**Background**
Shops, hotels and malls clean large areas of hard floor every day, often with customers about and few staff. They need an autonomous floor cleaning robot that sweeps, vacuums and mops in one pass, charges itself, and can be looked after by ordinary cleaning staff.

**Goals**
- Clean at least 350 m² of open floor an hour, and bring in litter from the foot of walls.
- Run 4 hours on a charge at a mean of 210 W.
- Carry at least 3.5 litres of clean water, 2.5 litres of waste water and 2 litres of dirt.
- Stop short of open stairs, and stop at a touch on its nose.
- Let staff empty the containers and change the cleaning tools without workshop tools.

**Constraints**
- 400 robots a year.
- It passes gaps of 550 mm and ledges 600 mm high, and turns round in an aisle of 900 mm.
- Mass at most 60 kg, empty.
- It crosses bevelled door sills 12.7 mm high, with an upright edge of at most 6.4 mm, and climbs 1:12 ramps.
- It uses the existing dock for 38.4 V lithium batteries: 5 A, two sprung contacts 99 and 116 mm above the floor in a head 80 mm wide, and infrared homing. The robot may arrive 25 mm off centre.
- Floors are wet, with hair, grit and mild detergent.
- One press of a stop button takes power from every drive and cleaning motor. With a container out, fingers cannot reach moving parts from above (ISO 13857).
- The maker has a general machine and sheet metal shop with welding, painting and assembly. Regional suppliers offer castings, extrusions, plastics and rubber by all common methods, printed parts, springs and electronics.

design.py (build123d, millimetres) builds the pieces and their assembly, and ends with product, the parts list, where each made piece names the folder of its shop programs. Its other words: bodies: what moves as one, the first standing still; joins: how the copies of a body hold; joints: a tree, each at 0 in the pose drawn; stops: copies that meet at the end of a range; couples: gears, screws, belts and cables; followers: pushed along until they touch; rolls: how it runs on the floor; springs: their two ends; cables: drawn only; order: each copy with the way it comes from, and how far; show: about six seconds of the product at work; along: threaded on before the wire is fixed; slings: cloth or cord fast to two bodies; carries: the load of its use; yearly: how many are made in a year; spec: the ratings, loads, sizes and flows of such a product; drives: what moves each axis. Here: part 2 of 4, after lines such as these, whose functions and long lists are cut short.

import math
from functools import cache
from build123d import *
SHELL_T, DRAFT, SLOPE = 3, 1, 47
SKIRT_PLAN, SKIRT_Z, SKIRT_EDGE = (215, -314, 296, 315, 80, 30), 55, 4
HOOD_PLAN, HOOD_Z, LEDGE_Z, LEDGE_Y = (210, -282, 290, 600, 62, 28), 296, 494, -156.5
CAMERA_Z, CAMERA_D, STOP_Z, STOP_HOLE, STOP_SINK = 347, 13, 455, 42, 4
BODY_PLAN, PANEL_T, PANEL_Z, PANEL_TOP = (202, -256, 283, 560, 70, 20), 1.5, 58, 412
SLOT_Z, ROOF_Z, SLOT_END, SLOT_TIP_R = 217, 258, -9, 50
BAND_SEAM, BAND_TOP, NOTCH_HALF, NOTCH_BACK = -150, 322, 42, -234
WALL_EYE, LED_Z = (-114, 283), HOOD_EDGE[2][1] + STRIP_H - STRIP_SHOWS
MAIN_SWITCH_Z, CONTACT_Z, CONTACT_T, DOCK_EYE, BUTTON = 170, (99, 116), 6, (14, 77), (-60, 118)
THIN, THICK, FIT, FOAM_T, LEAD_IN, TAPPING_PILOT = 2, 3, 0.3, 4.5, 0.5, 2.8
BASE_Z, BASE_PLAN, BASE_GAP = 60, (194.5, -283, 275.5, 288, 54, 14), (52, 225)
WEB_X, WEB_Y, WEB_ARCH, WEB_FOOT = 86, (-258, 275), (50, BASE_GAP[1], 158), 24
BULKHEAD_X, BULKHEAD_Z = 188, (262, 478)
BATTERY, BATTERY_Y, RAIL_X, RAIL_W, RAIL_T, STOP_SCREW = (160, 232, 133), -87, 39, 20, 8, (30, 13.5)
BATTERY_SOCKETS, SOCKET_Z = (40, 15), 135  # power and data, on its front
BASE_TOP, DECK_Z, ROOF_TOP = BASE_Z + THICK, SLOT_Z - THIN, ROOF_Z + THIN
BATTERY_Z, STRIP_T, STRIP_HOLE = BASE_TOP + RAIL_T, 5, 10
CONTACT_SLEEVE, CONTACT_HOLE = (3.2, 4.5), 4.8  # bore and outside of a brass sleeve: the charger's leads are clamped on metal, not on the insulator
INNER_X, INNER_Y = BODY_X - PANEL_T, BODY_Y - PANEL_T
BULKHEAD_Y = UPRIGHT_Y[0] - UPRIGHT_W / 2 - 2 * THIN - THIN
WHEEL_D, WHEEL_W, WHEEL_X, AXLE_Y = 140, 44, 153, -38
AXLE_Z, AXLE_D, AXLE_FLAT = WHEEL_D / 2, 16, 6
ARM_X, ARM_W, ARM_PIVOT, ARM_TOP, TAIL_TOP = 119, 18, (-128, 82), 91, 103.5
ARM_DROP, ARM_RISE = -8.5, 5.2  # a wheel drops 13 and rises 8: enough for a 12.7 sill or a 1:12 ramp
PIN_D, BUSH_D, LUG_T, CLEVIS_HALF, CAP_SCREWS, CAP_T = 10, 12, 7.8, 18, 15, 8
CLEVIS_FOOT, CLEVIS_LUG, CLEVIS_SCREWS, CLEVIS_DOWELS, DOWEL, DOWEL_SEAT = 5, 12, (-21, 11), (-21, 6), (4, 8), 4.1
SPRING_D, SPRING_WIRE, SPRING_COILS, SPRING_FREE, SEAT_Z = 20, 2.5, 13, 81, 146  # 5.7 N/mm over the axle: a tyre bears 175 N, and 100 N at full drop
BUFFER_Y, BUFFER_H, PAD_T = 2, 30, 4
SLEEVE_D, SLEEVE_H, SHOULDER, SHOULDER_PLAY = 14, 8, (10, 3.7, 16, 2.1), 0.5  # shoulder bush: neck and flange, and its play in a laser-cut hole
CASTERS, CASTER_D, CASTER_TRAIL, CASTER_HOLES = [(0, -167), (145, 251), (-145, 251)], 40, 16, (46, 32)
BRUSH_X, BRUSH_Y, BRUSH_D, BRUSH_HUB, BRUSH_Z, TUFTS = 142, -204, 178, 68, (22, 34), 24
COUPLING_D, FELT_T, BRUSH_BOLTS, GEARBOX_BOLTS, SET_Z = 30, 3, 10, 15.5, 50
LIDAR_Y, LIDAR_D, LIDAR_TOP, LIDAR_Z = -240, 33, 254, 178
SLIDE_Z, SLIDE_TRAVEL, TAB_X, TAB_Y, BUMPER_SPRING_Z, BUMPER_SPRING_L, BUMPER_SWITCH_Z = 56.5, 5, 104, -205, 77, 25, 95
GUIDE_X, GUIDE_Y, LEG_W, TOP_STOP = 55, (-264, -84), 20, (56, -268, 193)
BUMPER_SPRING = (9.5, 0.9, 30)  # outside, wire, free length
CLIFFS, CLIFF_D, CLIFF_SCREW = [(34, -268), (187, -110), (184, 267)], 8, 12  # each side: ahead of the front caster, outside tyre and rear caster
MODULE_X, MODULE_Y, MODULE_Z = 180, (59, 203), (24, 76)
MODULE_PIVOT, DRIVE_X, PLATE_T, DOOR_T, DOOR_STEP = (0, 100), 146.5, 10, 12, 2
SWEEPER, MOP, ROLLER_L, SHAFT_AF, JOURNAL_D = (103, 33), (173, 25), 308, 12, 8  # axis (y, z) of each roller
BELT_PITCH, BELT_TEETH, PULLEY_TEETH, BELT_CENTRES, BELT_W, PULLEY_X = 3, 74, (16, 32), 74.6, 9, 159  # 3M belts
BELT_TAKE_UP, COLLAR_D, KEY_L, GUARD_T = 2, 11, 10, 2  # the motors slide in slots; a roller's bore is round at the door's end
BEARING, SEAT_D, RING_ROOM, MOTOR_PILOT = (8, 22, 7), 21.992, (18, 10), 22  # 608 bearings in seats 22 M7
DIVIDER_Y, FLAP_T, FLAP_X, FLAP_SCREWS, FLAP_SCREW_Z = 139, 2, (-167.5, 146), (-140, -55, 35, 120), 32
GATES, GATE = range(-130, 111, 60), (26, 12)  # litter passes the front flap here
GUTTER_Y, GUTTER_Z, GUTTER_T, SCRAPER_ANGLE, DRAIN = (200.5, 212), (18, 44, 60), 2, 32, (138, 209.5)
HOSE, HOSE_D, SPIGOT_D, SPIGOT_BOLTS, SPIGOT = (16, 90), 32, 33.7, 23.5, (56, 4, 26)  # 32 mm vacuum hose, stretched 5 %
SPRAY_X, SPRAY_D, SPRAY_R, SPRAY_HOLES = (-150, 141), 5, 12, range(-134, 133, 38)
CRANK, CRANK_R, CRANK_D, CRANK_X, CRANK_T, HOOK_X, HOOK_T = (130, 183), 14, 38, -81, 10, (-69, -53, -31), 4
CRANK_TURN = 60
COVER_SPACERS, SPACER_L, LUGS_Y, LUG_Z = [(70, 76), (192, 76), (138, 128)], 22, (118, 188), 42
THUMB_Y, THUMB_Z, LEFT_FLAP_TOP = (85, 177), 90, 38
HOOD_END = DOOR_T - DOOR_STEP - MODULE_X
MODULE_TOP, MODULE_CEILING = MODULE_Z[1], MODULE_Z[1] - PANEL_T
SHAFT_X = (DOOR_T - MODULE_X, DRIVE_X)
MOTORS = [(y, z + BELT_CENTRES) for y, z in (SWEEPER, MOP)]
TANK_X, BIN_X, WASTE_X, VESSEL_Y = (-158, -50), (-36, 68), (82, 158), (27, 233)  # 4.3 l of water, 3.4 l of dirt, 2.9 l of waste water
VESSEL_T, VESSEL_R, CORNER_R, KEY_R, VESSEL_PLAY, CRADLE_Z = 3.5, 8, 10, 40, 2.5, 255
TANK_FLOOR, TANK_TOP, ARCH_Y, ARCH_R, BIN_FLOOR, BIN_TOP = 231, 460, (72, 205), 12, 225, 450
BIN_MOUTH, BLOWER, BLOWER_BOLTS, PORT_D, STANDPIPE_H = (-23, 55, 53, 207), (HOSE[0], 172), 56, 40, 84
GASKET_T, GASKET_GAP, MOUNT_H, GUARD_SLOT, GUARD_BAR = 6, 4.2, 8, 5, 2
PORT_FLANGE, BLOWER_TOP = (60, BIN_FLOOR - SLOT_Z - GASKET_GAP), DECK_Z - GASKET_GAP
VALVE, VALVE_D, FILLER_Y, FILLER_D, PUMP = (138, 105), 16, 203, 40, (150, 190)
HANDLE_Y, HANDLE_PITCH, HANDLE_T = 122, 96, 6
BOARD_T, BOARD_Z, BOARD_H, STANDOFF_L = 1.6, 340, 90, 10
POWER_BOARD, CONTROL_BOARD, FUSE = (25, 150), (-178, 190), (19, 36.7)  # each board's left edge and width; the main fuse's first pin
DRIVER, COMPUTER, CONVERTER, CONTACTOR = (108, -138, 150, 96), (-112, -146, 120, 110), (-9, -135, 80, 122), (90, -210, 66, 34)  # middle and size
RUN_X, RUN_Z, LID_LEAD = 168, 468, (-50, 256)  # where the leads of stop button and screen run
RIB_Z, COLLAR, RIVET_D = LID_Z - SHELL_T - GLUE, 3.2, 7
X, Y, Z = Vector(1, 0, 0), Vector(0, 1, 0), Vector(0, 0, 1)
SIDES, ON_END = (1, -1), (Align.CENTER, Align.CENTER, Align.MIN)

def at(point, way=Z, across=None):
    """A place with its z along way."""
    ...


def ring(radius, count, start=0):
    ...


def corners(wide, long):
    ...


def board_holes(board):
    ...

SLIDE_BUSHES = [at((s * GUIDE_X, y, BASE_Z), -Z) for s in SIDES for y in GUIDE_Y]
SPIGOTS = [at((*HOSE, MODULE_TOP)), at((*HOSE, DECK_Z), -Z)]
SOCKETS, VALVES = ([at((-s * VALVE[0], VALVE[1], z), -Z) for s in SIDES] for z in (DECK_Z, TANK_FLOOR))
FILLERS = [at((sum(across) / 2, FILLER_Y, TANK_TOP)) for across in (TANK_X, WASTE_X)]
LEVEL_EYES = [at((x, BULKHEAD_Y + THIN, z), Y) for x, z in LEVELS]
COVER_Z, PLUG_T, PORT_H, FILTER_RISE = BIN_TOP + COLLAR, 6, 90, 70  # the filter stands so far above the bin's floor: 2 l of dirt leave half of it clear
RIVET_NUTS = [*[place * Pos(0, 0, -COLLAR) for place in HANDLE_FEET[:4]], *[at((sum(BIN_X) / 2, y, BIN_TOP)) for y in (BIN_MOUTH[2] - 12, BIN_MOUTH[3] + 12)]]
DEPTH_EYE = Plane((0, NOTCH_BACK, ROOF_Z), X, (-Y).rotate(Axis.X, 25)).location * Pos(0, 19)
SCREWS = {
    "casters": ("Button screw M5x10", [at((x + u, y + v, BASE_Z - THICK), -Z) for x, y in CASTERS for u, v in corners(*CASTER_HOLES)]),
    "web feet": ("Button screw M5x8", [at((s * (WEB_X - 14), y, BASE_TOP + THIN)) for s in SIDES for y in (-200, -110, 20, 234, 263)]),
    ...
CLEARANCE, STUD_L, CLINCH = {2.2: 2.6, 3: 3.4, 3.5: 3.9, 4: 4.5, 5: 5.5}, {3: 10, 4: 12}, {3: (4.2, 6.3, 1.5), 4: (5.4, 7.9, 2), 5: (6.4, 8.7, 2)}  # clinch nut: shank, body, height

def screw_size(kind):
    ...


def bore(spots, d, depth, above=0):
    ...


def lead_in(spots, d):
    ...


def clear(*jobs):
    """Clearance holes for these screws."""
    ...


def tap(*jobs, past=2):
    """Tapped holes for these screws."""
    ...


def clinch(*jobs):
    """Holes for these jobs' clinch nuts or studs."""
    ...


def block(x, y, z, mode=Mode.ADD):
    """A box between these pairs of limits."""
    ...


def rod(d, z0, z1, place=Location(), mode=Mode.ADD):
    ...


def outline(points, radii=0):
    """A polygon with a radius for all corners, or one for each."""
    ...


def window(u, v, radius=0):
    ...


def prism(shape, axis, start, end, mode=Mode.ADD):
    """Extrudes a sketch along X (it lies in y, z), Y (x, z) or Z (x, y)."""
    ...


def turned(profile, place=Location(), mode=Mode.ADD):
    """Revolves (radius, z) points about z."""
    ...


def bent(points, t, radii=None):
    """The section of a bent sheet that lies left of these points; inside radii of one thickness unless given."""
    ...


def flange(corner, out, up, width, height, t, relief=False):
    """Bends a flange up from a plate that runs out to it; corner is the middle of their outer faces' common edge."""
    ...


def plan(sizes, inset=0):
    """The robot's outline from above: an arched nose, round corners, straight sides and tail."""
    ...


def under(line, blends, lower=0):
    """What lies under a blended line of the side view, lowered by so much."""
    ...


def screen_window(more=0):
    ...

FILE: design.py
def make_bulkhead():
    """Carries the boards and keeps splashes from them."""
    with BuildPart() as bulkhead:
        prism(window((-INNER_X + 4, INNER_X - 4), BULKHEAD_Z, 4), Y, BULKHEAD_Y, BULKHEAD_Y + THIN)
        for s in SIDES:
            prism(window((s * RUN_X - 8, s * RUN_X + 8), (RUN_Z - 9, 500), 6), Y, -20, 20, Mode.SUBTRACT)
        clear("bulkhead")
        bore(SCREWS["boards"][1], CLINCH[3][0], 20)
        bore(LEVEL_EYES, 12, THIN)
    return bulkhead.part


def make_cradle():
    """The tanks and the bin stand in its openings; each goes in one way round only."""
    with BuildPart() as cradle:
        front, back = VESSEL_Y[0] - 13, VESSEL_Y[1] + 13
        prism(bent([(front - 14, SLOT_Z), (front, SLOT_Z), (front, CRADLE_Z), (back, CRADLE_Z), (back, SLOT_Z), (back + 14, SLOT_Z)], PANEL_T), X, -166, 166)
        for across in (TANK_X, BIN_X, WASTE_X):
            prism(vessel_plan(across, -VESSEL_PLAY), Z, SLOT_Z, 300, Mode.SUBTRACT)
        clear("cradle")
    return cradle.part


def make_battery_stop():
    """Origin at the foot of its face. With the front one off, the battery slides out forward."""
    with BuildPart() as stop:
        prism(bent([(0, 50), (0, 0), (22, 0)], THICK), X, -50, 50)
        bore([at((s * STOP_SCREW[0], STOP_SCREW[1], THICK)) for s in SIDES], CLINCH[4][0], THICK)
    return stop.part


def pad(wide, long, thick, radius=2):
    with BuildPart() as piece:
        prism(window((-wide / 2, wide / 2), (-long / 2, long / 2), radius), Z, 0, thick)
    return piece.part


def make_battery_pad():
    """Under the upper rails; it presses the battery onto the lower ones."""
    return pad(RAIL_W, BATTERY[1] - 16, FOAM_T)


def make_battery_rail():
    """The battery slides on it."""
    return pad(RAIL_W, BATTERY[1] - 16, RAIL_T)


def make_lidar_shelf():
    """Its two front tabs carry buffers, which take a blow on the bumper's upper edge."""
    with BuildPart() as shelf:
        half, (x, y, z) = WEB_X - THIN, TOP_STOP
        prism(bent([(half, LIDAR_Z - 25), (half, LIDAR_Z), (-half, LIDAR_Z), (-half, LIDAR_Z - 25)], THICK), Y, LIDAR_Y - 27, LIDAR_Y + 27)
        for s in SIDES:
            flange((s * x, y, LIDAR_Z - THICK), -Y, Z, 26, z + 10 - LIDAR_Z + THICK, THICK, True)
        clear("lidar")
        clinch("lidar shelf", "top stops")
    return shelf.part


def make_bumper_slide():
    """Slides under the front base; its two tabs press the springs and the switches, and its long legs keep it from cocking."""
    with BuildPart() as slide:
        prism(plan(SKIRT_PLAN, 8), Z, SLIDE_Z, SLIDE_Z + THICK)
        inner, outer, end = GUIDE_X - LEG_W / 2, GUIDE_X + LEG_W / 2, GUIDE_Y[1] + 12
        back = [(inner, -228), (inner, end), (outer, end), (outer, TAB_Y - 6), (118, TAB_Y - 6), (118, -230), (300, -230), (300, 400)]
        prism(outline([*[(-x, y) for x, y in back[::-1]], *back]), Z, 0, 100, Mode.SUBTRACT)
        for s in SIDES:
            flange((s * TAB_X, TAB_Y, SLIDE_Z), Y, Z, 22, 46, THICK)
        for x, y, _ in (place.position for place in SLIDE_BUSHES):
            with BuildSketch(Plane.XY.offset(SLIDE_Z)):
                with Locations((x, y - SLIDE_TRAVEL / 2 + 0.1)):
                    SlotOverall(SLIDE_TRAVEL + SHOULDER[0] + 0.3, SHOULDER[0] + SHOULDER_PLAY, rotation=90)
            extrude(amount=THICK, mode=Mode.SUBTRACT)
        for x, y in ((s * CLIFFS[0][0], CLIFFS[0][1]) for s in SIDES):
            prism(window((x - 6, x + 6), (y - 6 - SLIDE_TRAVEL, y + 6), 3), Z, 0, 100, Mode.SUBTRACT)
        clear("bumper")
        clinch("tab pegs")
    return slide.part


def make_switch_angle():
    """Backs a bumper spring and carries a switch; origin at the foot of its face."""
    with BuildPart() as angle:
        prism(bent([(0, BUMPER_SWITCH_Z + 8 - BASE_TOP), (0, 0), (19, 0)], THIN), X, -12, 12)
        bore([at((u, 12, THIN)) for u in (-6, 6)], CLEARANCE[4], THIN)
        bore([at((u, 0, BUMPER_SWITCH_Z - BASE_TOP), -Y) for u in (-5, 5)], CLEARANCE[3], THIN)
        bore([at((0, 0, BUMPER_SPRING_Z - BASE_TOP), -Y)], CLINCH[4][0], THIN)
    return angle.part


def make_sensor_mount():
    """Forms the notch in the dark band, and carries the depth camera and the front camera."""
    with BuildPart() as mount:
        front, top, slant = BODY_PLAN[1] + 4, HOOD_Z + 3, math.tan(math.radians(25))
        prism(window((front, NOTCH_BACK + 4), (ROOF_Z, top + 3)), X, -NOTCH_HALF - 3, NOTCH_HALF + 3)
        prism(outline([(NOTCH_BACK, ROOF_Z), (NOTCH_BACK - (top - ROOF_Z) * slant + 2, top - 2 / slant), (front - 1, top - 2 / slant), (front - 1, ROOF_Z)]), X, -NOTCH_HALF, NOTCH_HALF, Mode.SUBTRACT)
        prism(outline([(NOTCH_BACK + 4, ROOF_Z + 2), (NOTCH_BACK + 4, top + 3), (NOTCH_BACK + 4 - (top + 1 - ROOF_Z) * slant, top + 3)]), X, -NOTCH_HALF, NOTCH_HALF, Mode.SUBTRACT)
        block((-NOTCH_HALF - 3, NOTCH_HALF + 3), (NOTCH_BACK + 1, NOTCH_BACK + 33), (ROOF_TOP, ROOF_TOP + 4))  # foot
        block((-19, 19), (front, front + 3), (top, CAMERA_Z + 19))  # mast
        for s in SIDES:
            prism(outline([(front + 3, top), (front + 9, top - 7), (front + 9, top + 3), (front + 3, CAMERA_Z + 10)]), X, s * 18 - 1, s * 18 + 1)
        for spot in SCREWS["camera"][1]:
            rod(5, -8.6, -1.6, spot)
        bore(SCREWS["camera"][1], 1.8, 9)
        bore([at((0, front, CAMERA_Z - 6), -Y)], 10, 4)
        extrude(DEPTH_EYE * window((-31.2, 31.2), (-8.7, 8.7), 3), 9, both=True, mode=Mode.SUBTRACT)
        clear("sensor mount")
    return mount.part


def make_contact_plate():
    """Insulates the charging strips."""
    with BuildPart() as plate:
        prism(window((-47, 47), (CONTACT_Z[0] - 11, CONTACT_Z[1] + 22), 3), Y, INNER_Y - CONTACT_T, INNER_Y)
        bore(SCREWS["contacts"][1], CONTACT_HOLE, CONTACT_T)
        tap("contact plate")
    return plate.part


def make_contact_sleeve():
    """Origin under the screw's head."""
    with BuildPart() as sleeve:
        rod(CONTACT_SLEEVE[1], -CONTACT_T, 0)
        rod(CONTACT_SLEEVE[0], -CONTACT_T, 0, mode=Mode.SUBTRACT)
    return sleeve.part


def make_charging_strip():
    with BuildPart() as strip:
        prism(window((-39, 39), (-4.5, 4.5), 2), Z, 0, STRIP_T)
        bore([at((s * 28, 0, STRIP_T)) for s in SIDES], 3, STRIP_T)
    return strip.part


# Suspension. Arm and clevis have their origin on the pivot, with z along it
def on_arm(y, z):
    return y - ARM_PIVOT[0], z - ARM_PIVOT[1]


CAP_HOLES = [at((*on_arm(AXLE_Y + v * CAP_SCREWS, AXLE_Z - AXLE_FLAT + 1), 0), -Y) for v in SIDES]
SPRING_HOLE = at((*on_arm(AXLE_Y, ARM_TOP), 0), Y)
DOWEL_HOLES = [at((v, BASE_TOP - ARM_PIVOT[1], 0), -Y) for v in CLEVIS_DOWELS]


def arm_profile():
    low, (y, z) = AXLE_Z - AXLE_FLAT + 1, ARM_PIVOT
    heel, toe = (tuple(Vector(on_arm(BUFFER_Y + v, BASE_TOP + PAD_T)).rotate(Axis.Z, -ARM_DROP))[:2] for v in (-14, 14))  # at full drop the tail lies flat on its pad
    below = [(y - 11, z - 11), (AXLE_Y - 36, z - 11), (AXLE_Y - 22, low), (AXLE_Y + 22, low)]
    above = [(y + toe[0], TAIL_TOP), (BUFFER_Y - 12, TAIL_TOP), (AXLE_Y + 15, ARM_TOP), (AXLE_Y - 20, ARM_TOP), (y + 30, z + 11), (y - 11, z + 11)]
    with BuildSketch() as profile:
        add(outline([*[on_arm(*p) for p in below], heel, toe, *[on_arm(*p) for p in above]], [10, 6, 2, 2, 6, 2, 2, 3, 6, 20, 20, 10]))
        with Locations(on_arm(AXLE_Y, AXLE_Z - 10)):
            SlotCenterToCenter(20, AXLE_D + 0.04, rotation=90, mode=Mode.SUBTRACT)
    return profile.sketch


def make_wheel_arm():
    with BuildPart() as arm:
        extrude(arm_profile(), ARM_W / 2, both=True)
        rod(BUSH_D, -ARM_W, ARM_W, mode=Mode.SUBTRACT)
        lead_in([at((0, 0, s * ARM_W / 2), s * Z) for s in SIDES], BUSH_D)
        bore(CAP_HOLES, 5, 14)
        bore([SPRING_HOLE], 5, 10.5)
    return arm.part


def make_clevis():
    foot = BASE_TOP - ARM_PIVOT[1]
    with BuildPart() as clevis:
        block((-28, CLEVIS_LUG), (foot, foot + CLEVIS_FOOT), (-CLEVIS_HALF, CLEVIS_HALF))
        for s in SIDES:
            block((-CLEVIS_LUG, CLEVIS_LUG), (foot, 10), (s * CLEVIS_HALF, s * (CLEVIS_HALF - LUG_T)))
        rod(PIN_D, -CLEVIS_HALF, CLEVIS_HALF, mode=Mode.SUBTRACT)
        lead_in([at((0, 0, s * CLEVIS_HALF), s * Z) for s in SIDES], PIN_D)
        bore([at((CLEVIS_SCREWS[0], foot + CLEVIS_FOOT, s * CLEVIS_SCREWS[1]), Y) for s in SIDES], CLEARANCE[5], CLEVIS_FOOT)
        bore(DOWEL_HOLES, DOWEL[0], CLEVIS_FOOT)  # two dowels set the wheel's toe
    return clevis.part


PIN_R, GROOVE_Z = PIN_D / 2 - 0.02, 2 * CLEVIS_HALF + 0.2
PIN_PROFILE = [(0, -3), (7, -3), (7, 0), (PIN_R, 0), (PIN_R, GROOVE_Z), (4, GROOVE_Z), (4, GROOVE_Z + 1.05), (PIN_R, GROOVE_Z + 1.05), (PIN_R, 39.2), (PIN_R - 0.8, 40), (0, 40)]
BUSH_PROFILE = [(PIN_D / 2 + 0.01, -1), (8, -1), (8, 0), (BUSH_D / 2 + 0.02, 0), (BUSH_D / 2 + 0.02, 7.6), (BUSH_D / 2 - 0.3, 8), (PIN_D / 2 + 0.01, 8)]
SLEEVE_PROFILE = [(2.75, 0), (SLEEVE_D / 2, 0), (SLEEVE_D / 2, SLEEVE_H - 0.8), (SLEEVE_D / 2 - 0.8, SLEEVE_H), (2.75, SLEEVE_H)]
SHOULDER_PROFILE = [(2.75, 0), (SHOULDER[0] / 2 - 0.3, 0), (SHOULDER[0] / 2, 0.3), (SHOULDER[0] / 2, SHOULDER[1]), (SHOULDER[2] / 2, SHOULDER[1]), (SHOULDER[2] / 2, SHOULDER[1] + SHOULDER[3]), (2.75, SHOULDER[1] + SHOULDER[3])]
SPIGOT_PROFILE = [(13.5, 0), (SPIGOT[0] / 2, 0), (SPIGOT[0] / 2, SPIGOT[1]), (SPIGOT_D / 2, SPIGOT[1]), (SPIGOT_D / 2, SPIGOT[2] - 1.5), (SPIGOT_D / 2 - 1.5, SPIGOT[2]), (13.5, SPIGOT[2])]
COUPLING_H = BASE_Z - FELT_T - BRUSH_Z[1]
COUPLING_PROFILE = [(3.01, -5), (5.45, -5), (5.95, -4.5), (5.95, 0), (COUPLING_D / 2, 0), (COUPLING_D / 2, COUPLING_H), (3.01, COUPLING_H)]
CRANK_PROFILE = [(4.01, 0), (CRANK_D / 2, 0), (CRANK_D / 2, CRANK_T - 0.5), (CRANK_D / 2 - 0.5, CRANK_T), (4.01, CRANK_T)]
PORT_PROFILE = [(HOSE_D / 2, -PORT_FLANGE[1]), (PORT_FLANGE[0] / 2, -PORT_FLANGE[1]), (PORT_FLANGE[0] / 2, 0), (PORT_D / 2, 0), (PORT_D / 2, PORT_H - 1), (PORT_D / 2 - 1, PORT_H), (HOSE_D / 2, PORT_H)]


def round_piece(profile):
    with BuildPart() as piece:
        turned(profile)
    return piece.part


def make_pivot_pin():
    return round_piece(PIN_PROFILE)


def make_arm_bush():
    return round_piece(BUSH_PROFILE)


def make_sleeve():
    """Centres a spring, or slides under the lift hook."""
    return round_piece(SLEEVE_PROFILE)


def make_shoulder_bush():
    return round_piece(SHOULDER_PROFILE)


def make_axle_cap():
    with BuildPart() as cap:
        prism(window((-ARM_W / 2, ARM_W / 2), (-CAP_SCREWS - 8, CAP_SCREWS + 8), 3), Z, 0, CAP_T)
        bore([at((0, v * CAP_SCREWS, CAP_T)) for v in SIDES], CLEARANCE[5], CAP_T)
    return cap.part


def make_spring_seat():
    """Origin on the web, level with its underside, midway between spring and buffer; x points outward."""
    span = (BUFFER_Y - AXLE_Y) / 2
    with BuildPart() as seat:
        prism(bent([(0, 33), (0, 0), (ARM_X - WEB_X + 10, 0)], THICK), Y, -span - 13, span + 13)
        bore([at((0, v * (span + 2), 22), -X) for v in SIDES], CLEARANCE[5], THICK)
        bore([at((ARM_X - WEB_X, v * span, THICK)) for v in SIDES], CLINCH[5][0], THICK)
    return seat.part


def make_stop_pad():
    return pad(ARM_W, 16, PAD_T)


def coil(outer, wire, length):
    with BuildPart() as spring:
        rod(outer, 0, length)
        rod(outer - 2 * wire, 0, length, mode=Mode.SUBTRACT)
    return spring.part


def make_wheel_spring():
    return coil(SPRING_D, SPRING_WIRE, SEAT_Z - ARM_TOP)


def make_bumper_spring():
    return coil(*BUMPER_SPRING[:2], BUMPER_SPRING_L)


def make_brush_coupling():
    with BuildPart() as coupling:
        turned(COUPLING_PROFILE)
        bore([at((u, v, 0), -Z) for u, v in ring(BRUSH_BOLTS, 3, 90)], 4, 9.5)
        bore([at((0, -COUPLING_D / 2, SET_Z - BRUSH_Z[1]), -Y)], 4, COUPLING_D / 2)
    return coupling.part


def washer(outer, inner, thick):
    return round_piece([(inner / 2, 0), (outer / 2, 0), (outer / 2, thick), (inner / 2, thick)])


def make_felt_ring():
    """Keeps hair from the brush motor's bearing."""
    return washer(24, 12, FELT_T)


def make_roller_felt():
    """Keeps hair, grit and water from a roller's bearing."""
    return washer(30, COLLAR_D + 0.2, FELT_T)


# Cleaning module; only its ends, its front and its flaps show.
def make_module_hood():
    with BuildPart() as hood:
        (front, back), (low, top) = MODULE_Y, MODULE_Z
        prism(bent([(back, low), (back, top), (front, top), (front, low)], PANEL_T), X, HOOD_END, MODULE_X - PANEL_T - FIT)
        block((DRIVE_X - FIT, 200), (0, 300), (top - 4.5, 100), Mode.SUBTRACT)
        block((-200, DRIVE_X - FIT), (MOP[0], 300), (0, GUTTER_Z[1]), Mode.SUBTRACT)  # the scraper reaches in here
        bore([SPIGOTS[0]], 27, PANEL_T)
        prism(window((SPRAY_X[0] - 4, SPRAY_X[0] + SPRAY_R + 3), (MOP[0] - 3.5, MOP[0] + 3.5), 3), Z, top - 3, 100, Mode.SUBTRACT)
        clear("module arms", "door angle", "drive plate", "divider", "front flap")
        clinch("module spigot", "clips", "hook", "gutter")
    return hood.part


def make_divider():
    """Parts the suction chamber from the mop's."""
    with BuildPart() as divider:
        prism(bent([(DIVIDER_Y + 17, MODULE_CEILING), (DIVIDER_Y, MODULE_CEILING), (DIVIDER_Y, 14)], PANEL_T), X, *FLAP_X)
        clinch("divider")
        clear("lip")
    return divider.part


def flap(job, y, low, gates=()):
    """A strip across the module, from low to just above its row of screws."""
    top, (left, right), (wide, high) = SCREWS[job][1][0].position.Z + 8, FLAP_X, GATE
    edge = [(x + u * wide / 2, z) for x in gates for u, z in ((-1, low), (-1, high), (1, high), (1, low))]
    with BuildPart() as piece:
        prism(outline([(left, low), *edge, (right, low), (right, top), (left, top)], [1, *[3] * len(edge), 1, 1, 1]), Y, y, y + FLAP_T)
        clear(job)
    return piece.part


def make_front_flap():
    """Air and litter come in through its gates."""
    return flap("front flap", MODULE_Y[0] + PANEL_T, 1.5, GATES)


def make_suction_lip():
    return flap("lip", DIVIDER_Y + PANEL_T, 0)


SEAL_Y, SEAL_Z = (MODULE_Y[0] + PANEL_T + FLAP_T + FIT, DIVIDER_Y - FIT), (1, 17.5)


def make_end_seal():
    """Shuts the suction chamber under the drive plate or the door."""
    with BuildPart() as seal:
        prism(window(SEAL_Y, SEAL_Z, 1), Z, 0, FLAP_T)
    return seal.part


def make_mop_gutter():
    """Its blade wrings the mop, which turns down onto it; the water runs over the blade into the trough, and is drawn off by the pipe."""
    (front, back), (low, sill, top), wall, t = GUTTER_Y, GUTTER_Z, MODULE_Y[1], GUTTER_T
    y, z, _ = Vector(MOP) + X.rotate(Axis.Z, SCRAPER_ANGLE) * MOP[1]
    with BuildPart() as gutter:
        section = [(front, low), (back, low), (back, sill + t), (wall + THICK, sill + t), (wall + THICK, top), (wall, top), (wall, sill - FIT), (y, sill - FIT), (y, z), (front, z - 6)]
        prism(outline(section, [4, 4, *[0] * 8]), X, *FLAP_X)
        trough = [(front + t, low + t), (back - t, low + t), (back - t, sill), (y, sill), (y, z + 1), (front + t, z - 3)]
        prism(outline(trough, [2, 2, 0, 0, 0, 0]), X, FLAP_X[0] + t, FLAP_X[1] - t, Mode.SUBTRACT)
        rod(SPRAY_D, low + 4.5, top, Pos(DRAIN))
        rod(SPRAY_D - t, low + 4.5, top, Pos(DRAIN), Mode.SUBTRACT)
        clear("gutter")
    return gutter.part


def make_clamp_strip():
    with BuildPart() as strip:
        prism(window(FLAP_X, (-7, 7), 2), Z, 0, PANEL_T)
        bore([at((x, 0, PANEL_T)) for x in FLAP_SCREWS], CLINCH[3][0], PANEL_T)
    return strip.part


def make_left_flap():
    with BuildPart() as piece:
        prism(window((MODULE_Y[0] + 4, MODULE_Y[1] - 2), (1, LEFT_FLAP_TOP), 1), X, MODULE_X - PANEL_T - FLAP_T, MODULE_X - PANEL_T)
    return piece.part


def make_right_flap():
    with BuildPart() as piece:
        prism(window(MODULE_Y, (1, LUG_Z + 10), 1), X, -MODULE_X - FLAP_T, -MODULE_X)
        clear("lugs")
    return piece.part


def make_flap_lug():
    """Clamps the right flap; its slot sets the height."""
    with BuildPart() as lug:
        prism(window((-13, 13), (-15, 12), 3), Z, 0, THIN)
        with BuildSketch():
            SlotOverall(11, CLEARANCE[4], rotation=90)
        extrude(amount=THIN, mode=Mode.SUBTRACT)
    return lug.part


def drive_plate_profile(inset=0, low=8):
    front, back, top = MODULE_Y[0] + PANEL_T + inset, MODULE_Y[1] - PANEL_T - inset, MOTORS[0][1] + 30 - inset
    return outline([(front, low + inset), (back, low + inset), (back, top - 14), (150, top), (front, top)], [r - inset for r in (6, 6, 16, 20, 25)])


def motor_slots():
    """Middle (y, z) and width of the upright slots for the motors' bosses and screws."""
    screws = [(tuple(spot.position)[1:], CLEARANCE[d]) for job, d in (("sweeper motor", 4), ("mop motor", 3)) for spot in SCREWS[job][1]]
    return [*[(axis, MOTOR_PILOT) for axis in MOTORS], *screws]


def take_up(spot, wide):
    with BuildSketch() as slot:
        with Locations(spot):
            SlotCenterToCenter(BELT_TAKE_UP, wide, rotation=90)
    return slot.sketch


def bearing_seats(face, way):
    """Seats for the rollers' bearings, with a step that touches only the outer ring."""
    spots = [at((face, *axis), way) for axis in (SWEEPER, MOP)]
    bore(spots, SEAT_D, BEARING[2])
    bore(spots, *RING_ROOM)
    lead_in(spots, SEAT_D)


def make_drive_plate():
    with BuildPart() as plate:
        prism(drive_plate_profile(), X, DRIVE_X, DRIVE_X + PLATE_T)
        bearing_seats(DRIVE_X, -X)
        for spot, wide in motor_slots():
            prism(take_up(spot, wide), X, DRIVE_X, DRIVE_X + PLATE_T, Mode.SUBTRACT)
        bore([at((DRIVE_X, *spot), -X) for spot in COVER_SPACERS], 4, PLATE_T)
        tap("drive plate")
    return plate.part


def make_belt_guard():
    """Shuts the belts in all round, between the drive plate and the cover with its flap; the spacers locate it."""
    start, end, low = DRIVE_X + PLATE_T, MODULE_X - PANEL_T, 5.5
    with BuildPart() as guard:
        prism(drive_plate_profile(FIT, low), X, start, end)
        prism(drive_plate_profile(FIT + GUARD_T, low), X, start, end, Mode.SUBTRACT)
        for (y, z), (u, v) in zip(COVER_SPACERS, ((-2, 0), (2, 0), (0, 2.5))):
            prism(window((y - 6 + min(u, 0), y + 6 + max(u, 0)), (z - 6, z + 6 + v), 2), X, start, end)
            bore([at((end, y, z), X)], 8.4, SPACER_L)
        block((end - FLAP_T, end), MODULE_Y, (0, LEFT_FLAP_TOP + FIT), Mode.SUBTRACT)
    return guard.part


def door_profile(step=False):
    """The door's outline, or that of the step which centres it in the hood."""
    play = (PANEL_T + 0.2) * step
    return window((MODULE_Y[0] + play, MODULE_Y[1] - play), (8, MODULE_TOP - play if step else THUMB_Z + 10), 4)


def make_roller_door():
    with BuildPart() as door:
        prism(door_profile(), X, -MODULE_X, HOOD_END)
        prism(door_profile(True), X, HOOD_END, SHAFT_X[0])
        bearing_seats(SHAFT_X[0], X)
        clear("door")
        tap("lugs", past=10)
    return door.part


def make_door_angle():
    with BuildPart() as angle:
        prism(bent([(HOOD_END, THUMB_Z + 10), (HOOD_END, MODULE_TOP), (HOOD_END + 25, MODULE_TOP)], THICK), Y, 70, 198)
        prism(window((SPRAY_X[0] - 5, 0), (MOP[0] - 5, MOP[0] + 5), 3), Z, MODULE_TOP, THUMB_Z, Mode.SUBTRACT)
        clinch("door angle", "door")
    return angle.part


def make_belt_cover():
    with BuildPart() as cover:
        prism(window(MODULE_Y, (MODULE_Z[0], MOTORS[0][1] + 30), [0, 0, 30, 25]), X, MODULE_X - PANEL_T, MODULE_X)
        clear("belt cover")
    return cover.part


def module_arm(side):
    (y, z), outer = MODULE_PIVOT, WEB_X + 0.2 + THICK
    with BuildPart() as arm:
        profile = [(y - 12, z - 12), (50, z - 12), (62, MODULE_TOP + 2 * THICK), (102, MODULE_TOP + 2 * THICK), (102, z), (70, z + 12), (y - 12, z + 12)]
        prism(outline(profile, [10, 6, 0, 0, 6, 10, 10]), X, side * (outer - THICK), side * outer)
        flange((side * outer, 82, MODULE_TOP), -Z, -side * X, 40, 18.5, THICK)
        bore([at((side * outer, y, z), side * X)], SHOULDER[0] + SHOULDER_PLAY, THICK)
        clinch("module arms")
    return arm.part


def make_left_module_arm():
    return module_arm(1)


def make_right_module_arm():
    return module_arm(-1)


def make_lift_hook():
    """The crank's sleeve lifts the module by it; at work it is free of the sleeve."""
    top, back, (left, neck, right) = CRANK[1] - CRANK_R * math.cos(math.radians(CRANK_TURN)) + SLEEVE_D / 2 + HOOK_T, CRANK[0] - 26, HOOK_X
    with BuildPart() as hook:
        prism(bent([(CRANK[0] + 26, top), (back, top), (back, MODULE_TOP), (CRANK[0] + 12, MODULE_TOP)], HOOK_T), X, left, right)
        prism(outline([(right, 100), (neck, 140), (neck, 200), (right, 200)]), Y, 0, 200, Mode.SUBTRACT)  # lets the driver by
        clear("hook")
    return hook.part


def make_lift_crank():
    """Its -y points to the pin."""
    with BuildPart() as crank:
        turned(CRANK_PROFILE)
        bore([at((0, -CRANK_R, CRANK_T))], 5, CRANK_T)
        bore([at((0, CRANK_D / 2, CRANK_T / 2), Y)], 4, CRANK_D / 2)
        bore([at((CRANK_D / 2, 0, CRANK_T / 2), X)], 6.1, 3.3)
    return crank.part


SHAFT_L, JOURNAL_R = SHAFT_X[1] - SHAFT_X[0] - 0.2, JOURNAL_D / 2
PRESS_D = JOURNAL_D + 0.009  # seat 8 k6 for the 608 at the drive end

SHAFT_ENDS = ([(JOURNAL_R - 2, -9.5), (JOURNAL_R - 0.01, -5.5), (JOURNAL_R - 0.01, 0), (COLLAR_D / 2, 0), (COLLAR_D / 2, KEY_L + 4)],
              [(JOURNAL_R - 0.51, SHAFT_L + 29), (JOURNAL_R - 0.01, SHAFT_L + 28.5), (JOURNAL_R - 0.01, SHAFT_L + 9), (PRESS_D / 2, SHAFT_L + 8), (PRESS_D / 2, SHAFT_L), (COLLAR_D / 2, SHAFT_L), (COLLAR_D / 2, SHAFT_L - 4)])
SHAFT_FLAT = (SHAFT_L + 21, JOURNAL_R - 0.5)


def make_roller_shaft():
    """The roller slides onto its hexagon; origin at the door's bearing, which the cone finds."""
    start, end = (profile[-1][1] for profile in SHAFT_ENDS)
    with BuildPart() as shaft:
        with BuildSketch(Plane.XY.offset(start)):
            RegularPolygon(SHAFT_AF / 2, 6, major_radius=False)
        extrude(amount=end - start)
        for end in SHAFT_ENDS:
            turned([(0, end[0][1]), *end, (0, end[-1][1])])
        block((-5, 5), (SHAFT_FLAT[1], 5), (SHAFT_FLAT[0], SHAFT_L + 30), Mode.SUBTRACT)
    return shaft.part


def make_hose_spigot():
    """Takes 32 mm vacuum hose."""
    with BuildPart() as spigot:
        turned(SPIGOT_PROFILE)
        bore([at((u, v, SPIGOT[1])) for u, v in ring(SPIGOT_BOLTS, 3)], CLEARANCE[3], SPIGOT[1])
    return spigot.part


SPRAY_Z, SPRAY_TOP, SPRAY_WALL, SPRAY_HOLE = MODULE_CEILING - SPRAY_D / 2, 104, 0.5, 1


def make_spray_tube():
    """Drips on the mop roller; takes 4 x 6 hose, stretched over its end."""
    (start, end), y = SPRAY_X, MOP[0]
    with BuildPart() as tube:
        with BuildLine():
            FilletPolyline((start, y, SPRAY_TOP), (start, y, SPRAY_Z), (end, y, SPRAY_Z), radius=SPRAY_R)
        with BuildSketch(Plane((start, y, SPRAY_TOP))):
            Circle(SPRAY_D / 2)
            Circle(SPRAY_D / 2 - SPRAY_WALL, mode=Mode.SUBTRACT)
        sweep()
        bore([at((x, y, SPRAY_Z - SPRAY_D / 2), -Z) for x in SPRAY_HOLES], SPRAY_HOLE, 1)
    return tube.part


# Tanks and bin, rotation moulded
def vessel_plan(across, inset=0):
    """One front corner is rounder than the others, as a key."""
    radii = [CORNER_R, KEY_R, CORNER_R, CORNER_R] if across == WASTE_X else [KEY_R, CORNER_R, CORNER_R, CORNER_R]
    return window((across[0] + inset, across[1] - inset), (VESSEL_Y[0] + inset, VESSEL_Y[1] - inset), [r - inset for r in radii])


def vessel(across, inset=0):
    """A tank stands on both ends of its floor, which arches over the valve."""
    low, top = (BIN_FLOOR, BIN_TOP) if across == BIN_X else (SLOT_Z, TANK_TOP)
    (front, back), rise = ARCH_Y, TANK_FLOOR - SLOT_Z
    arch = [(0, low), (front, low), (front + rise, TANK_FLOOR), (back - rise, TANK_FLOOR), (back, low), (300, low)]
    with BuildPart() as body:
        prism(vessel_plan(across, inset), Z, low + inset, top - inset)
        if across != BIN_X:
            prism(under(arch, [ARCH_R] * 4, -inset), X, -300, 300, Mode.SUBTRACT)
        ends = [face for face in body.faces() if abs(face.normal_at().Z) > 0.2]
        fillet([e for face in ends for e in face.edges() if sum(e.is_same(g) for other in ends for g in other.edges()) == 1], VESSEL_R - inset)
    return body.part


def tank(across, n):
    with BuildPart() as piece:
        add(vessel(across))
        add(vessel(across, VESSEL_T), mode=Mode.SUBTRACT)
        bore([FILLERS[n]], FILLER_D, 6)
        bore([VALVES[n]], VALVE_D, 6)
        bore(RIVET_NUTS[2 * n:2 * n + 2], RIVET_D, 6)
    return piece.part


def make_water_tank():
    return tank(TANK_X, 0)


def make_waste_tank():
    """Filled from below by the drain pump; emptied through its cap."""
    return tank(WASTE_X, 1)


def bin_mouth(more=0):
    left, right, front, back = BIN_MOUTH
    return window((left - more, right + more), (front - more, back + more), 20 + more)


def make_dust_bin():
    with BuildPart() as piece:
        add(vessel(BIN_X))
        add(vessel(BIN_X, VESSEL_T), mode=Mode.SUBTRACT)
        prism(bin_mouth(), Z, BIN_TOP - 6, BIN_TOP, Mode.SUBTRACT)
        bore([at((*spot, BIN_FLOOR), -Z) for spot in (HOSE, BLOWER)], PORT_D + 2 * FIT, 6)
        bore(RIVET_NUTS[4:], RIVET_D, 6)
    return piece.part


def make_standpipe():
    return washer(PORT_D, HOSE_D, STANDPIPE_H)


def make_bin_port():
    """Welded to the bin's floor from outside; its turned flange meets the gasket. One takes the standpipe, one the filter."""
    return round_piece(PORT_PROFILE)


def make_filter_stand():
    """A ring round the port; it keeps the filter above most of the dirt."""
    return washer(PORT_D + 6, PORT_D - 0.05, FILTER_RISE)


def make_bin_cover():
    with BuildPart() as cover:
        left, right, front, back = BIN_MOUTH
        prism(window((left - 7, right + 7), (front - 21, back + 21), 27), Z, COVER_Z, COVER_Z + THICK)
        clear("bin cover", "bin handle")
    return cover.part


def make_cover_plug():
    """Centres the cover in the bin's mouth."""
    with BuildPart() as plug:
        prism(bin_mouth(-1), Z, COVER_Z - PLUG_T, COVER_Z)
        clear("bin handle")
    return plug.part


def make_cover_gasket():
    with BuildPart() as gasket:
        prism(bin_mouth(5), Z, COVER_Z - FOAM_T, COVER_Z)
        prism(bin_mouth(0.5), Z, 0, 500, Mode.SUBTRACT)
    return gasket.part


def make_port_gasket():
    """Soft sponge, 5 kPa at a third of its height: the empty bin's weight presses two of them shut."""
    return washer(54, 42, GASKET_T)


# Circuit boards
def circuit_board(board):
    with BuildPart() as piece:
        prism(window((0, board[1]), (0, BOARD_H), 3), Z, 0, BOARD_T)
        bore([at((u, v, BOARD_T)) for u, v in board_holes(board)], 3.2, BOARD_T)
    return piece.part


def make_power_board():
    with BuildPart() as board:
        add(circuit_board(POWER_BOARD))
        bore([at((FUSE[0] + 1.2, FUSE[1] + 4.6, BOARD_T))], 2.4, BOARD_T)  # for the fuse holder's peg
    return board.part


def make_control_board():
    return circuit_board(CONTROL_BOARD)


# Bought parts
def thread(d, start, end, male=False, pitch=None):
    return {"male": male, "d": d, "pitch": pitch or {3: 0.5, 4: 0.7, 5: 0.8}[d], "from": list(start), "to": list(end)}


def hexagon(across, z0, z1, mode=Mode.ADD):
    extrude(Pos(0, 0, z0) * outline(ring(across / math.sqrt(3), 6)), z1 - z0, dir=Z, mode=mode)


def make_screw(kind):
    d, length = screw_size(kind)
    shank = [(0, -length), (0.39 * d, -length), (d / 2, 0.12 * d - length)]
    head = {"Button": [(d / 2, 0), (0.95 * d, 0), (0.95 * d, 0.08 * d), (0.86 * d, 0.22 * d), (0.39 * d, 0.55 * d), (0, 0.55 * d)],
            "Cap": [(d / 2, 0), (0.75 * d + 0.5, 0), (0.75 * d + 0.5, 0.9 * d), (0.65 * d + 0.5, d), (0, d)],
            "Countersunk": [(d / 2, -0.62 * d), (1.12 * d, 0), (0, 0)],
            "Set": [(d / 2, 0), (0, 0)],
            "Tapping": [(d / 2, 0), (0.94 * d, 0), (0.94 * d, 0.48 * d), (0.64 * d, 0.83 * d), (0, 0.83 * d)],
            "Thumb": [(d / 2, 0), (1.6 * d, 0), (1.6 * d, 1.7 * d), (1.4 * d, 2 * d), (0, 2 * d)]}[kind.split()[0]]
    with BuildPart() as screw:
        turned(shank + head)
        if not kind.startswith("Thumb"):
            hexagon(0.55 * d, head[-1][1] - 0.35 * d, head[-1][1], Mode.SUBTRACT)
    return screw.part


def make_hub_stator():
    """5.5-inch hub motor; z points outward, x up."""
    with BuildPart() as stator:
        rod(AXLE_D, ARM_X - ARM_W / 2 - WHEEL_X, 17)
        rod(74, -11, 11)
        block((-AXLE_D, -AXLE_FLAT), (-AXLE_D, AXLE_D), (-60, -WHEEL_W / 2 - 1), Mode.SUBTRACT)
    return stator.part


def make_hub_rotor():
    half = WHEEL_W / 2
    with BuildPart() as rotor:
        turned([(AXLE_D / 2 + 0.05, -half), (42, -half), (45, 3 - half), (45, half - 3), (42, half), (36, half), (34, half - 1.5), (0, half - 1.5), (0, 17.2), (AXLE_D / 2 + 0.05, 17.2),
                (AXLE_D / 2 + 0.05, 11.2), (16, 11.2), (18, 15), (37.6, 15), (37.6, -15), (18, -15), (16, -11.2), (AXLE_D / 2 + 0.05, -11.2)])
    return rotor.part


def make_tyre():
    half = WHEEL_W / 2 - 2
    with BuildPart() as tyre:
        revolve(Plane.XZ * window((45, WHEEL_D / 2), (-half, half), [0, 16, 16, 0]), Axis.Z)
    return tyre.part


def make_caster_plate():
    """Origin on the floor under the swivel."""
    with BuildPart() as plate:
        prism(window((-29, 29), (-22, 22), 5), Z, BASE_Z - THICK, BASE_Z)
        turned([(0, 45), (7, 45), (7, 47.9), (4, 47.9), (4, 53), (16, 53), (17, BASE_Z - THICK), (0, BASE_Z - THICK)])
        bore([at((u, v, BASE_Z)) for u, v in corners(*CASTER_HOLES)], CLEARANCE[5], THICK)
    return plate.part


def make_caster_fork():
    r = CASTER_D / 2
    with BuildPart() as fork:
        rod(36, 48, 52.9)
        for s in SIDES:
            prism(outline([(-13, 49), (CASTER_TRAIL - 4, r - 8), (CASTER_TRAIL + 8, r - 8), (CASTER_TRAIL + 8, 42), (12, 49)], [0, 6, 6, 6, 0]), X, s * 10.4, s * 12.4)
        rod(6, -14, 14, at((0, CASTER_TRAIL, r), X))
        rod(8.1, 40, 60, mode=Mode.SUBTRACT)
    return fork.part


def make_caster_wheel():
    with BuildPart() as wheel:
        revolve(Plane.XZ * window((3.05, CASTER_D / 2), (-10.2, 10.2), [0, 4, 4, 0]), Axis.Z)
    return wheel.part


def motor(cans, boss, bolts, size):
    """Origin on the mounting face, the shaft along z; cans are (diameter, length) from there back."""
    with BuildPart() as case:
        z = 0
        for d, length in cans:
            rod(d, z - length, z)
            z -= length
        rod(boss, 0, 2)
        rod(6.1, -20.1, 2, mode=Mode.SUBTRACT)
        bore([at((u, v, 0)) for u, v in ring(bolts, 4, 45)], size, 8)
    return case.part


def motor_threads(bolts, size):
    return [thread(size, (u, v, 0), (u, v, -8)) for u, v in ring(bolts, 4, 45)]


def motor_shaft(d, length, flat):
    """The flat faces +x."""
    with BuildPart() as shaft:
        turned([(0, -20), (d / 2, -20), (d / 2, length - 0.3), (d / 2 - 0.3, length), (0, length)])
        block((flat, d), (-d, d), (length - 12, length), Mode.SUBTRACT)
    return shaft.part


def make_brush_motor():
    return motor([(37, 26), (34, 38), (12, 3)], 12, GEARBOX_BOLTS, 3)


def make_sweeper_motor():
    return motor([(57, 42), (52, 13)], 21.9, 19, 4)


def make_mop_motor():
    return motor([(36, 28), (35, 54), (13, 3)], 21.9, 15, 3)


LIFT_BOLTS = [(v, -11 - u) for u, v in corners(44, 28)]


def make_lift_motor():
    with BuildPart() as case:
        prism(window((-20, 20), (-39, 17), 4), Z, -34, 0)
        rod(31, 39, 96, at((0, 0, -17), -Y))
        rod(14, 0, 2)
        rod(8.1, -20.1, 2, mode=Mode.SUBTRACT)
        bore([at((u, v, 0)) for u, v in LIFT_BOLTS], 4, 8)
    return case.part


def pulley_radius(teeth):
    return teeth * BELT_PITCH / (2 * math.pi) - 0.38


def make_pulley(teeth, shaft, hub, flange):
    r = pulley_radius(teeth)
    with BuildPart() as pulley:
        rod(2 * r, 1, 10.5)
        bore([at((u, v, 10.5)) for u, v in ring(r - 0.3, teeth)], 1.8, 9.5)
        for z in (0, 10.5):
            rod(2 * (r + flange), z, z + 1)
        rod(hub, 11.5, 17)
        rod(shaft + 0.02, 0, 17, mode=Mode.SUBTRACT)
        bore([at((0, hub / 2, 14), Y)], 3, hub / 2)
    return pulley.part


def make_belt():  # without its teeth
    with BuildPart() as belt:
        for more, mode in ((1.2, Mode.ADD), (0, Mode.SUBTRACT)):
            small, big = (pulley_radius(teeth) + more for teeth in PULLEY_TEETH)
            sin = (big - small) / BELT_CENTRES
            cos = math.sqrt(1 - sin * sin)
            low, high = [(s * big * cos, big * sin) for s in SIDES], [(s * small * cos, BELT_CENTRES + small * sin) for s in SIDES]
            with BuildSketch(Plane.XY.offset(1.25)):
                with BuildLine():
                    ThreePointArc(low[0], (0, -big), low[1])
                    ThreePointArc(high[0], (0, BELT_CENTRES + small), high[1])
                    for a, b in zip(low, high):
                        Line(a, b)
                make_face()
            extrude(amount=BELT_W, dir=Z, mode=mode)
    return belt.part


def roller_bore():
    """Its round end doesn't pass the shaft's hexagon, so a roller goes on one way only."""
    rod(COLLAR_D + 0.2, 0, KEY_L, mode=Mode.SUBTRACT)
    hexagon(SHAFT_AF + 0.2, KEY_L, ROLLER_L, Mode.SUBTRACT)


def make_sweeping_roller():  # the floor bends its bristles by 1.5; drawn that much smaller all round
    with BuildPart() as roller:
        rod(36, 0, ROLLER_L)
        length = ROLLER_L / 14
        tuft = window((17, SWEEPER[1]), (-1.5, 1.5)).face()  # four rows of bristles, stepped into a V that meets under the hose
        extrude([Pos(0, 0, k * length) * Rot(0, 0, 90 * row + 14 * min(k, 15 - k)) * tuft for k in range(14) for row in range(4)], length - 1, dir=Z)
        roller_bore()
    return roller.part


def make_mop_roller():  # the floor flattens its nap by 1.5; drawn that much smaller all round
    with BuildPart() as roller:
        revolve(Plane.XZ * window((0, MOP[1]), (0, ROLLER_L), [0, 4, 4, 0]), Axis.Z)
        roller_bore()
    return roller.part


def make_side_brush():  # each tuft is one solid, drawn as the floor bends it
    low, high = BRUSH_Z
    with BuildPart() as brush:
        tuft = Plane.XZ * outline([(22, low + 1), (31, low + 1), (BRUSH_D / 2, 2.2), (BRUSH_D / 2 - 1, 0), (BRUSH_D / 2 - 6, 0)])
        revolve([Rot(0, 0, 360 * k / TUFTS) * tuft.face() for k in range(TUFTS)], Axis.Z, 9.5)
        rod(BRUSH_HUB, low, high)
        rod(12, high - 6, high, mode=Mode.SUBTRACT)
        for u, v in ring(BRUSH_BOLTS, 3, 90):
            bore([at((u, v, low), -Z)], 8.2, 3)
            bore([at((u, v, low), -Z)], CLEARANCE[4], high - low)
    return brush.part


def make_lidar_base():
    with BuildPart() as base:
        prism(window((-27, 27), (-27, 27), 8), Z, 0, 35)
        rod(10.1, 19.9, 35, mode=Mode.SUBTRACT)
        bore([at((u, v, 0), -Z) for u, v in corners(40, 40)], 3, 6)
    return base.part


def make_lidar_head():
    top, r = LIDAR_TOP - LIDAR_Z, LIDAR_D / 2
    with BuildPart() as head:
        turned([(0, 20), (5, 20), (5, 35.2), (r, 35.2), (r, top - 1), (r - 1, top), (0, top)])
        prism(window((-9, 9), (44, top - 3), [8, 8, 1, 1]), Y, -r - 1, 4 - r, Mode.SUBTRACT)
    return head.part


def make_blower():
    """Origin at the inlet; it exhausts to the rear."""
    with BuildPart() as blower:
        turned([(17, 0), (46, 0), (48, -2), (48, -32), (24, -36), (24, -60), (0, -60), (0, -45), (4.1, -45), (4.1, -29), (45, -29), (45, -3), (17, -3)])
        block((-46, -14), (10, 62), (-31, -9))
        block((-43.5, -16.5), (10, 62), (-28.5, -11.5), Mode.SUBTRACT)
        for u, v in ring(BLOWER_BOLTS, 3, 60):
            extrude(Pos(0, 0, GASKET_GAP - MOUNT_H) * Rot(0, 0, math.degrees(math.atan2(v, u))) * window((46, BLOWER_BOLTS + 6), (-6, 6), [0, 5, 5, 0]), 6, dir=-Z)
            bore([at((u, v, GASKET_GAP - MOUNT_H))], CLEARANCE[4], 6)
        rod(90, -29, -3, mode=Mode.SUBTRACT)
    return blower.part


def make_impeller():
    with BuildPart() as impeller:
        rod(8, -44.9, -16)
        rod(84, -27, -25)
        for k in range(9):
            extrude(Pos(0, 0, -25) * Rot(0, 0, 40 * k) * outline([(16, 0), (17, -0.8), (37, 17), (36, 18)]), 19, dir=Z)
    return impeller.part


def make_rubber_mount():
    """Origin under its stud."""
    with BuildPart() as mount:
        turned([(0, 4.5), (2, 4.5), (2, 0), (5, 0), (5, -MOUNT_H), (2, -MOUNT_H), (2, -2.5), (0, -2.5)])
    return mount.part


def make_pump():  # without its inner passages
    """Origin on its feet."""
    with BuildPart() as pump:
        prism(window((-23, 23), (0, 44), 6), Y, -40, 40)
        prism(window((-8, 8), (-53, 53), 4), Z, 0, 4)
        rod(5, -50, 50, at((12, 0, 26), Y))
        bore([at((0, v * 47, 4)) for v in SIDES], CLEARANCE[4], 4)
    return pump.part


def make_tank_socket():  # without its inner passage and the pin that opens the valve
    with BuildPart() as socket:
        prism(window((-22, 22), (-11, 11), 6), Z, 0, 4)
        rod(21, 0, 33)
        rod(5, 0, 20, at((0, 0, 26), -Y))
        rod(19.5, -12, 0)
        turned([(0, -12), (8.5, -12), (6, -9.5), (6, 2), (0, 2)], mode=Mode.SUBTRACT)
        bore([at((u * 17, 0, 4)) for u in SIDES], CLEARANCE[3], 4)
    return socket.part


def make_tank_valve():
    """z points out of the tank."""
    return round_piece([(2, 13), (5, 13), (5.9, 12), (5.9, 11), (6.3, 10), (6.3, 9), (5.9, 8), (5.9, 2), (9.5, 2), (9.5, 0), (8.4, 0), (8.4, -6), (7, -8), (2, -8)])


def make_tank_cap():
    r = FILLER_D / 2
    return round_piece([(r - 3, -8), (r - 1, -8), (r + 0.9, -6), (r + 0.9, 0), (r + 5, 0), (r + 5, 10), (r + 3, 12), (0.5, 12), (0.5, 9), (r - 3, 9)])


def make_handle():
    end, leg = HANDLE_PITCH / 2 + 7, HANDLE_PITCH / 2 - 13
    with BuildPart() as handle:
        prism(bent([(-end, 0), (-leg, 0), (-leg, 24), (leg, 24), (leg, 0), (end, 0)], HANDLE_T, [1, 6, 6, 1]), Y, -8, 8)
        bore([at((u * HANDLE_PITCH / 2, 0, HANDLE_T)) for u in SIDES], CLEARANCE[5], HANDLE_T)
    return handle.part


def make_filter():  # its pleats are one solid
    with BuildPart() as cartridge:
        pleats = [p for pair in zip(ring(33, 30), ring(25, 30, 6)) for p in pair]
        prism(outline(pleats), Z, 8, 112)
        for z in (0, 112):
            rod(68, z, z + 8)
        rod(PORT_D - 1.4, 0, 8, mode=Mode.SUBTRACT)
        rod(PORT_D + 4, 8, 114, mode=Mode.SUBTRACT)
    return cartridge.part


def make_suction_hose():
    r, length = HOSE_D / 2, DECK_Z - MODULE_TOP - 2 * SPIGOT[1]
    folds = [(r + 1.2 + 1.8 * (k % 2), 20 + k * (length - 40) / 20) for k in range(21)]
    return round_piece([(r, 0), (r + 2, 0), (r + 2, 19), *folds, (r + 2, length - 19), (r + 2, length), (r, length)])


def make_hose_clip():  # without its worm's thread
    r = HOSE_D / 2 + 2
    with BuildPart() as clip:
        add(washer(2 * r + 1.4, 2 * r, 9))
        block((r + 0.3, r + 9), (-9, 9), (0, 9))
    return clip.part


def make_saddle_clip():
    r = SPRAY_D / 2
    with BuildPart() as clip:
        block((-4, 4), (-14, 14), (-1, 0))
        prism(window((-r - 1, r + 1), (-2 * r - 1, 0), [r + 0.9, r + 0.9, 0, 0]), X, -4, 4)
        prism(window((-r, r), (-2 * r, 1), [r - 0.1, r - 0.1, 0, 0]), X, -4, 4, Mode.SUBTRACT)
        bore([at((0, v * 10, 0)) for v in SIDES], CLEARANCE[3], 1)
    return clip.part


def make_battery():
    """Origin under its middle; sockets and strap are at the front. Its round edges lead it in under the pads."""
    wide, long, high = BATTERY
    with BuildPart() as battery:
        block((-wide / 2, wide / 2), (-long / 2, long / 2), (0, high))
        fillet(battery.edges(), 6)
        for x, half in zip(BATTERY_SOCKETS, (8, 5)):
            block((x - half, x + half), (-long / 2 - 6, -long / 2), (SOCKET_Z - BATTERY_Z - half, SOCKET_Z - BATTERY_Z + half))
        prism(bent([(-50, -long / 2), (-42, -long / 2 - 8), (42, -long / 2 - 8), (50, -long / 2)], 1.5, [6, 6]), Z, 78, 100)
    return battery.part


def make_contactor():
    wide, long = CONTACTOR[2] / 2, CONTACTOR[3] / 2
    with BuildPart() as contactor:
        prism(window((-wide, wide), (-7, 7), 4), Z, 0, 4)
        prism(window((11 - wide, wide - 11), (-long, long), 4), Z, 0, 47)
        bore([at((u * (wide - 5), 0, 4)) for u in SIDES], CLEARANCE[4], 4)
    return contactor.part


def make_box_unit(size, high, fins, ears):
    """A cased unit that stands on two ears; its sockets face the rear."""
    wide, long = size[2] / 2, size[3] / 2
    with BuildPart() as unit:
        if ears == X:
            body = (wide - 12, long)
            for s in SIDES:
                block((s * (wide - 13), s * wide), (-long, long), (0, 4))
            holes = corners(size[2] - 10, size[3] - 30)
        else:
            body = (wide, long - 11)
            block((-wide, wide), (-long, long), (0, 4))
            holes = [(0, v * (long - 5)) for v in SIDES]
        block((-body[0], body[0]), (-body[1], body[1]), (3, high))
        for k in range(fins):
            x = body[0] * (2 * (k + 0.5) / fins - 1)
            block((x - 2.5, x + 2.5), (-long, long), (high - 6, high), Mode.SUBTRACT)
        for k in range(5 if ears == X else 0):
            x = body[0] * (k - 2) * 0.4
            block((x - 7, x + 7), (long - 6, long), (10, 18), Mode.SUBTRACT)
        bore([at((u, v, 4)) for u, v in holes], CLEARANCE[4], 4)
    return unit.part


def make_screen():
    with BuildPart() as screen:
        prism(window((-85, 85), (-51, 51), 4), Z, -17, -SHELL_T - 0.1)
        prism(screen_window(), Z, -SHELL_T - 1, 0)
    return screen.part


def make_speaker():
    return round_piece([(0, -15), (11, -15), (11, -10), (19, -6), (22, -6), (22, -SHELL_T - 0.1), (20, -SHELL_T - 0.1), (6, -7), (0, -6)])


def make_front_camera():
    with BuildPart() as camera:
        prism(window((-17, 17), (-17, 17), 2), Z, -1.6, 0)
        turned([(0, 0), (8, 0), (8, 8), (7.5, 8), (7.5, 19), (5, 19), (4, 18), (0, 18.5)])
        bore([at((u, v, 0)) for u, v in corners(28, 28)], CLEARANCE[2.2], 1.6)
    return camera.part


def make_depth_camera():
    with BuildPart() as camera:
        prism(window((-31, 31), (-8.5, 8.5), 2.8), Z, -14, 0)
        bore([at((u, 0, 0)) for u in (-20, -4, 8, 20)], 7, 0.6)
    return camera.part


def make_cliff_sensor():
    with BuildPart() as sensor:
        prism(window((-6, 6), (-6, CLIFF_SCREW + 4), 3), Z, 0, 3)
        prism(window((-6, 6), (-6, 6), 3), Z, 0, 7)
        rod(CLIFF_D, -5, 0)
        bore([at((0, CLIFF_SCREW, 3))], CLEARANCE[3], 3)
    return sensor.part


SENSOR_BEZEL = [(0, -8), (5.5, -8), (6.4, -THIN - 0.1), (5.9, -THIN - 0.1), (5.9, 0), (8, 0), (8, 2), (6, 2)]


def make_level_sensor():
    """Origin on the bulkhead; it looks along z, through a tank's wall."""
    return round_piece([*SENSOR_BEZEL, (6, 15), (4, 17), (0, 17)])


def make_bin_sensor():
    """Origin on the bulkhead; it looks along z, at the bin's wall."""
    return round_piece([*SENSOR_BEZEL, (6, 11), (5, 12), (0, 12)])


def make_wall_sensor():
    with BuildPart() as sensor:
        block((-6, 5), (-11, 11), (0, 4))
        block((178.4 - INNER_X, -6), (-11, 11), (0, WALL_EYE[1] + 11 - ROOF_TOP))
        bore([at((0, v * 6, 4)) for v in SIDES], CLEARANCE[3], 4)
    return sensor.part


def make_limit_switch():
    with BuildPart() as switch:
        block((-14, 10), (-4, 4), (0, 4))
        block((-5, 10), (-4, 4), (0, 11))
        bore([at((-10, 0, 4))], CLEARANCE[3], 4)
    return switch.part


def make_bumper_switch():
    """Origin on its back; the plunger points along z."""
    with BuildPart() as switch:
        block((-9, 9), (-6, 6), (0, 17))
        rod(4.1, 3.5, 17, mode=Mode.SUBTRACT)
        bore([at((u, 0, 0), -Z) for u in (-5, 5)], 3, 7)
    return switch.part


def make_switch_plunger():
    return round_piece([(0, 10), (2, 10), (2, BUMPER_SPRING_L - 0.5), (1.5, BUMPER_SPRING_L), (0, BUMPER_SPRING_L)])


def make_main_switch():
    with BuildPart() as switch:
        block((-10.9, 10.9), (-14.9, 14.9), (-26, 0))
        prism(window((-13, 13), (-17, 17), 2), Z, 0, 2)
        prism(outline([(-12, 2), (12, 2), (12, 6), (0, 3.5), (-12, 3)]), X, -9, 9)
        for s in SIDES:
            prism(outline([(s * 14.8, -PANEL_T - 0.1), (s * 15.5, -PANEL_T - 0.1), (s * 14.8, -8)]), X, -4, 4)
    return switch.part


def make_stop_body():
    return round_piece([(0, -39), (10.5, -39), (10.5, -14), (11, -14), (11, 0), (15, 0), (15, 2), (14, 3), (0, 3)])


def make_stop_cup():
    """Sinks the stop switch into the hood; its hole is the 22.3 of such switches."""
    r, floor = STOP_HOLE / 2 - 0.15, -STOP_SINK - THIN
    return round_piece([(11.15, floor), (r - 1, floor), (r, floor + 1), (r, 0), (r + 2, 0), (r + 1.5, 1), (r - 1.5, 1), (r - 2, -STOP_SINK), (11.15, -STOP_SINK)])


def make_stop_knob():
    return round_piece([(0, 3), (9, 3), (9, 7), (13, 7), (13, 10.5), (9, 12.5), (0, 13)])


def make_nut(d, across, high):
    with BuildPart() as nut:
        hexagon(across, 0, high)
        rod(d, 0, high, mode=Mode.SUBTRACT)
    return nut.part


def make_power_button():
    return round_piece([(0, -24), (7.5, -24), (7.5, -12), (8, -12), (8, 0), (9.5, 0), (9, 1.8), (6.2, 1.8), (6.2, 1), (5.8, 1), (5.8, 2), (0, 2)])
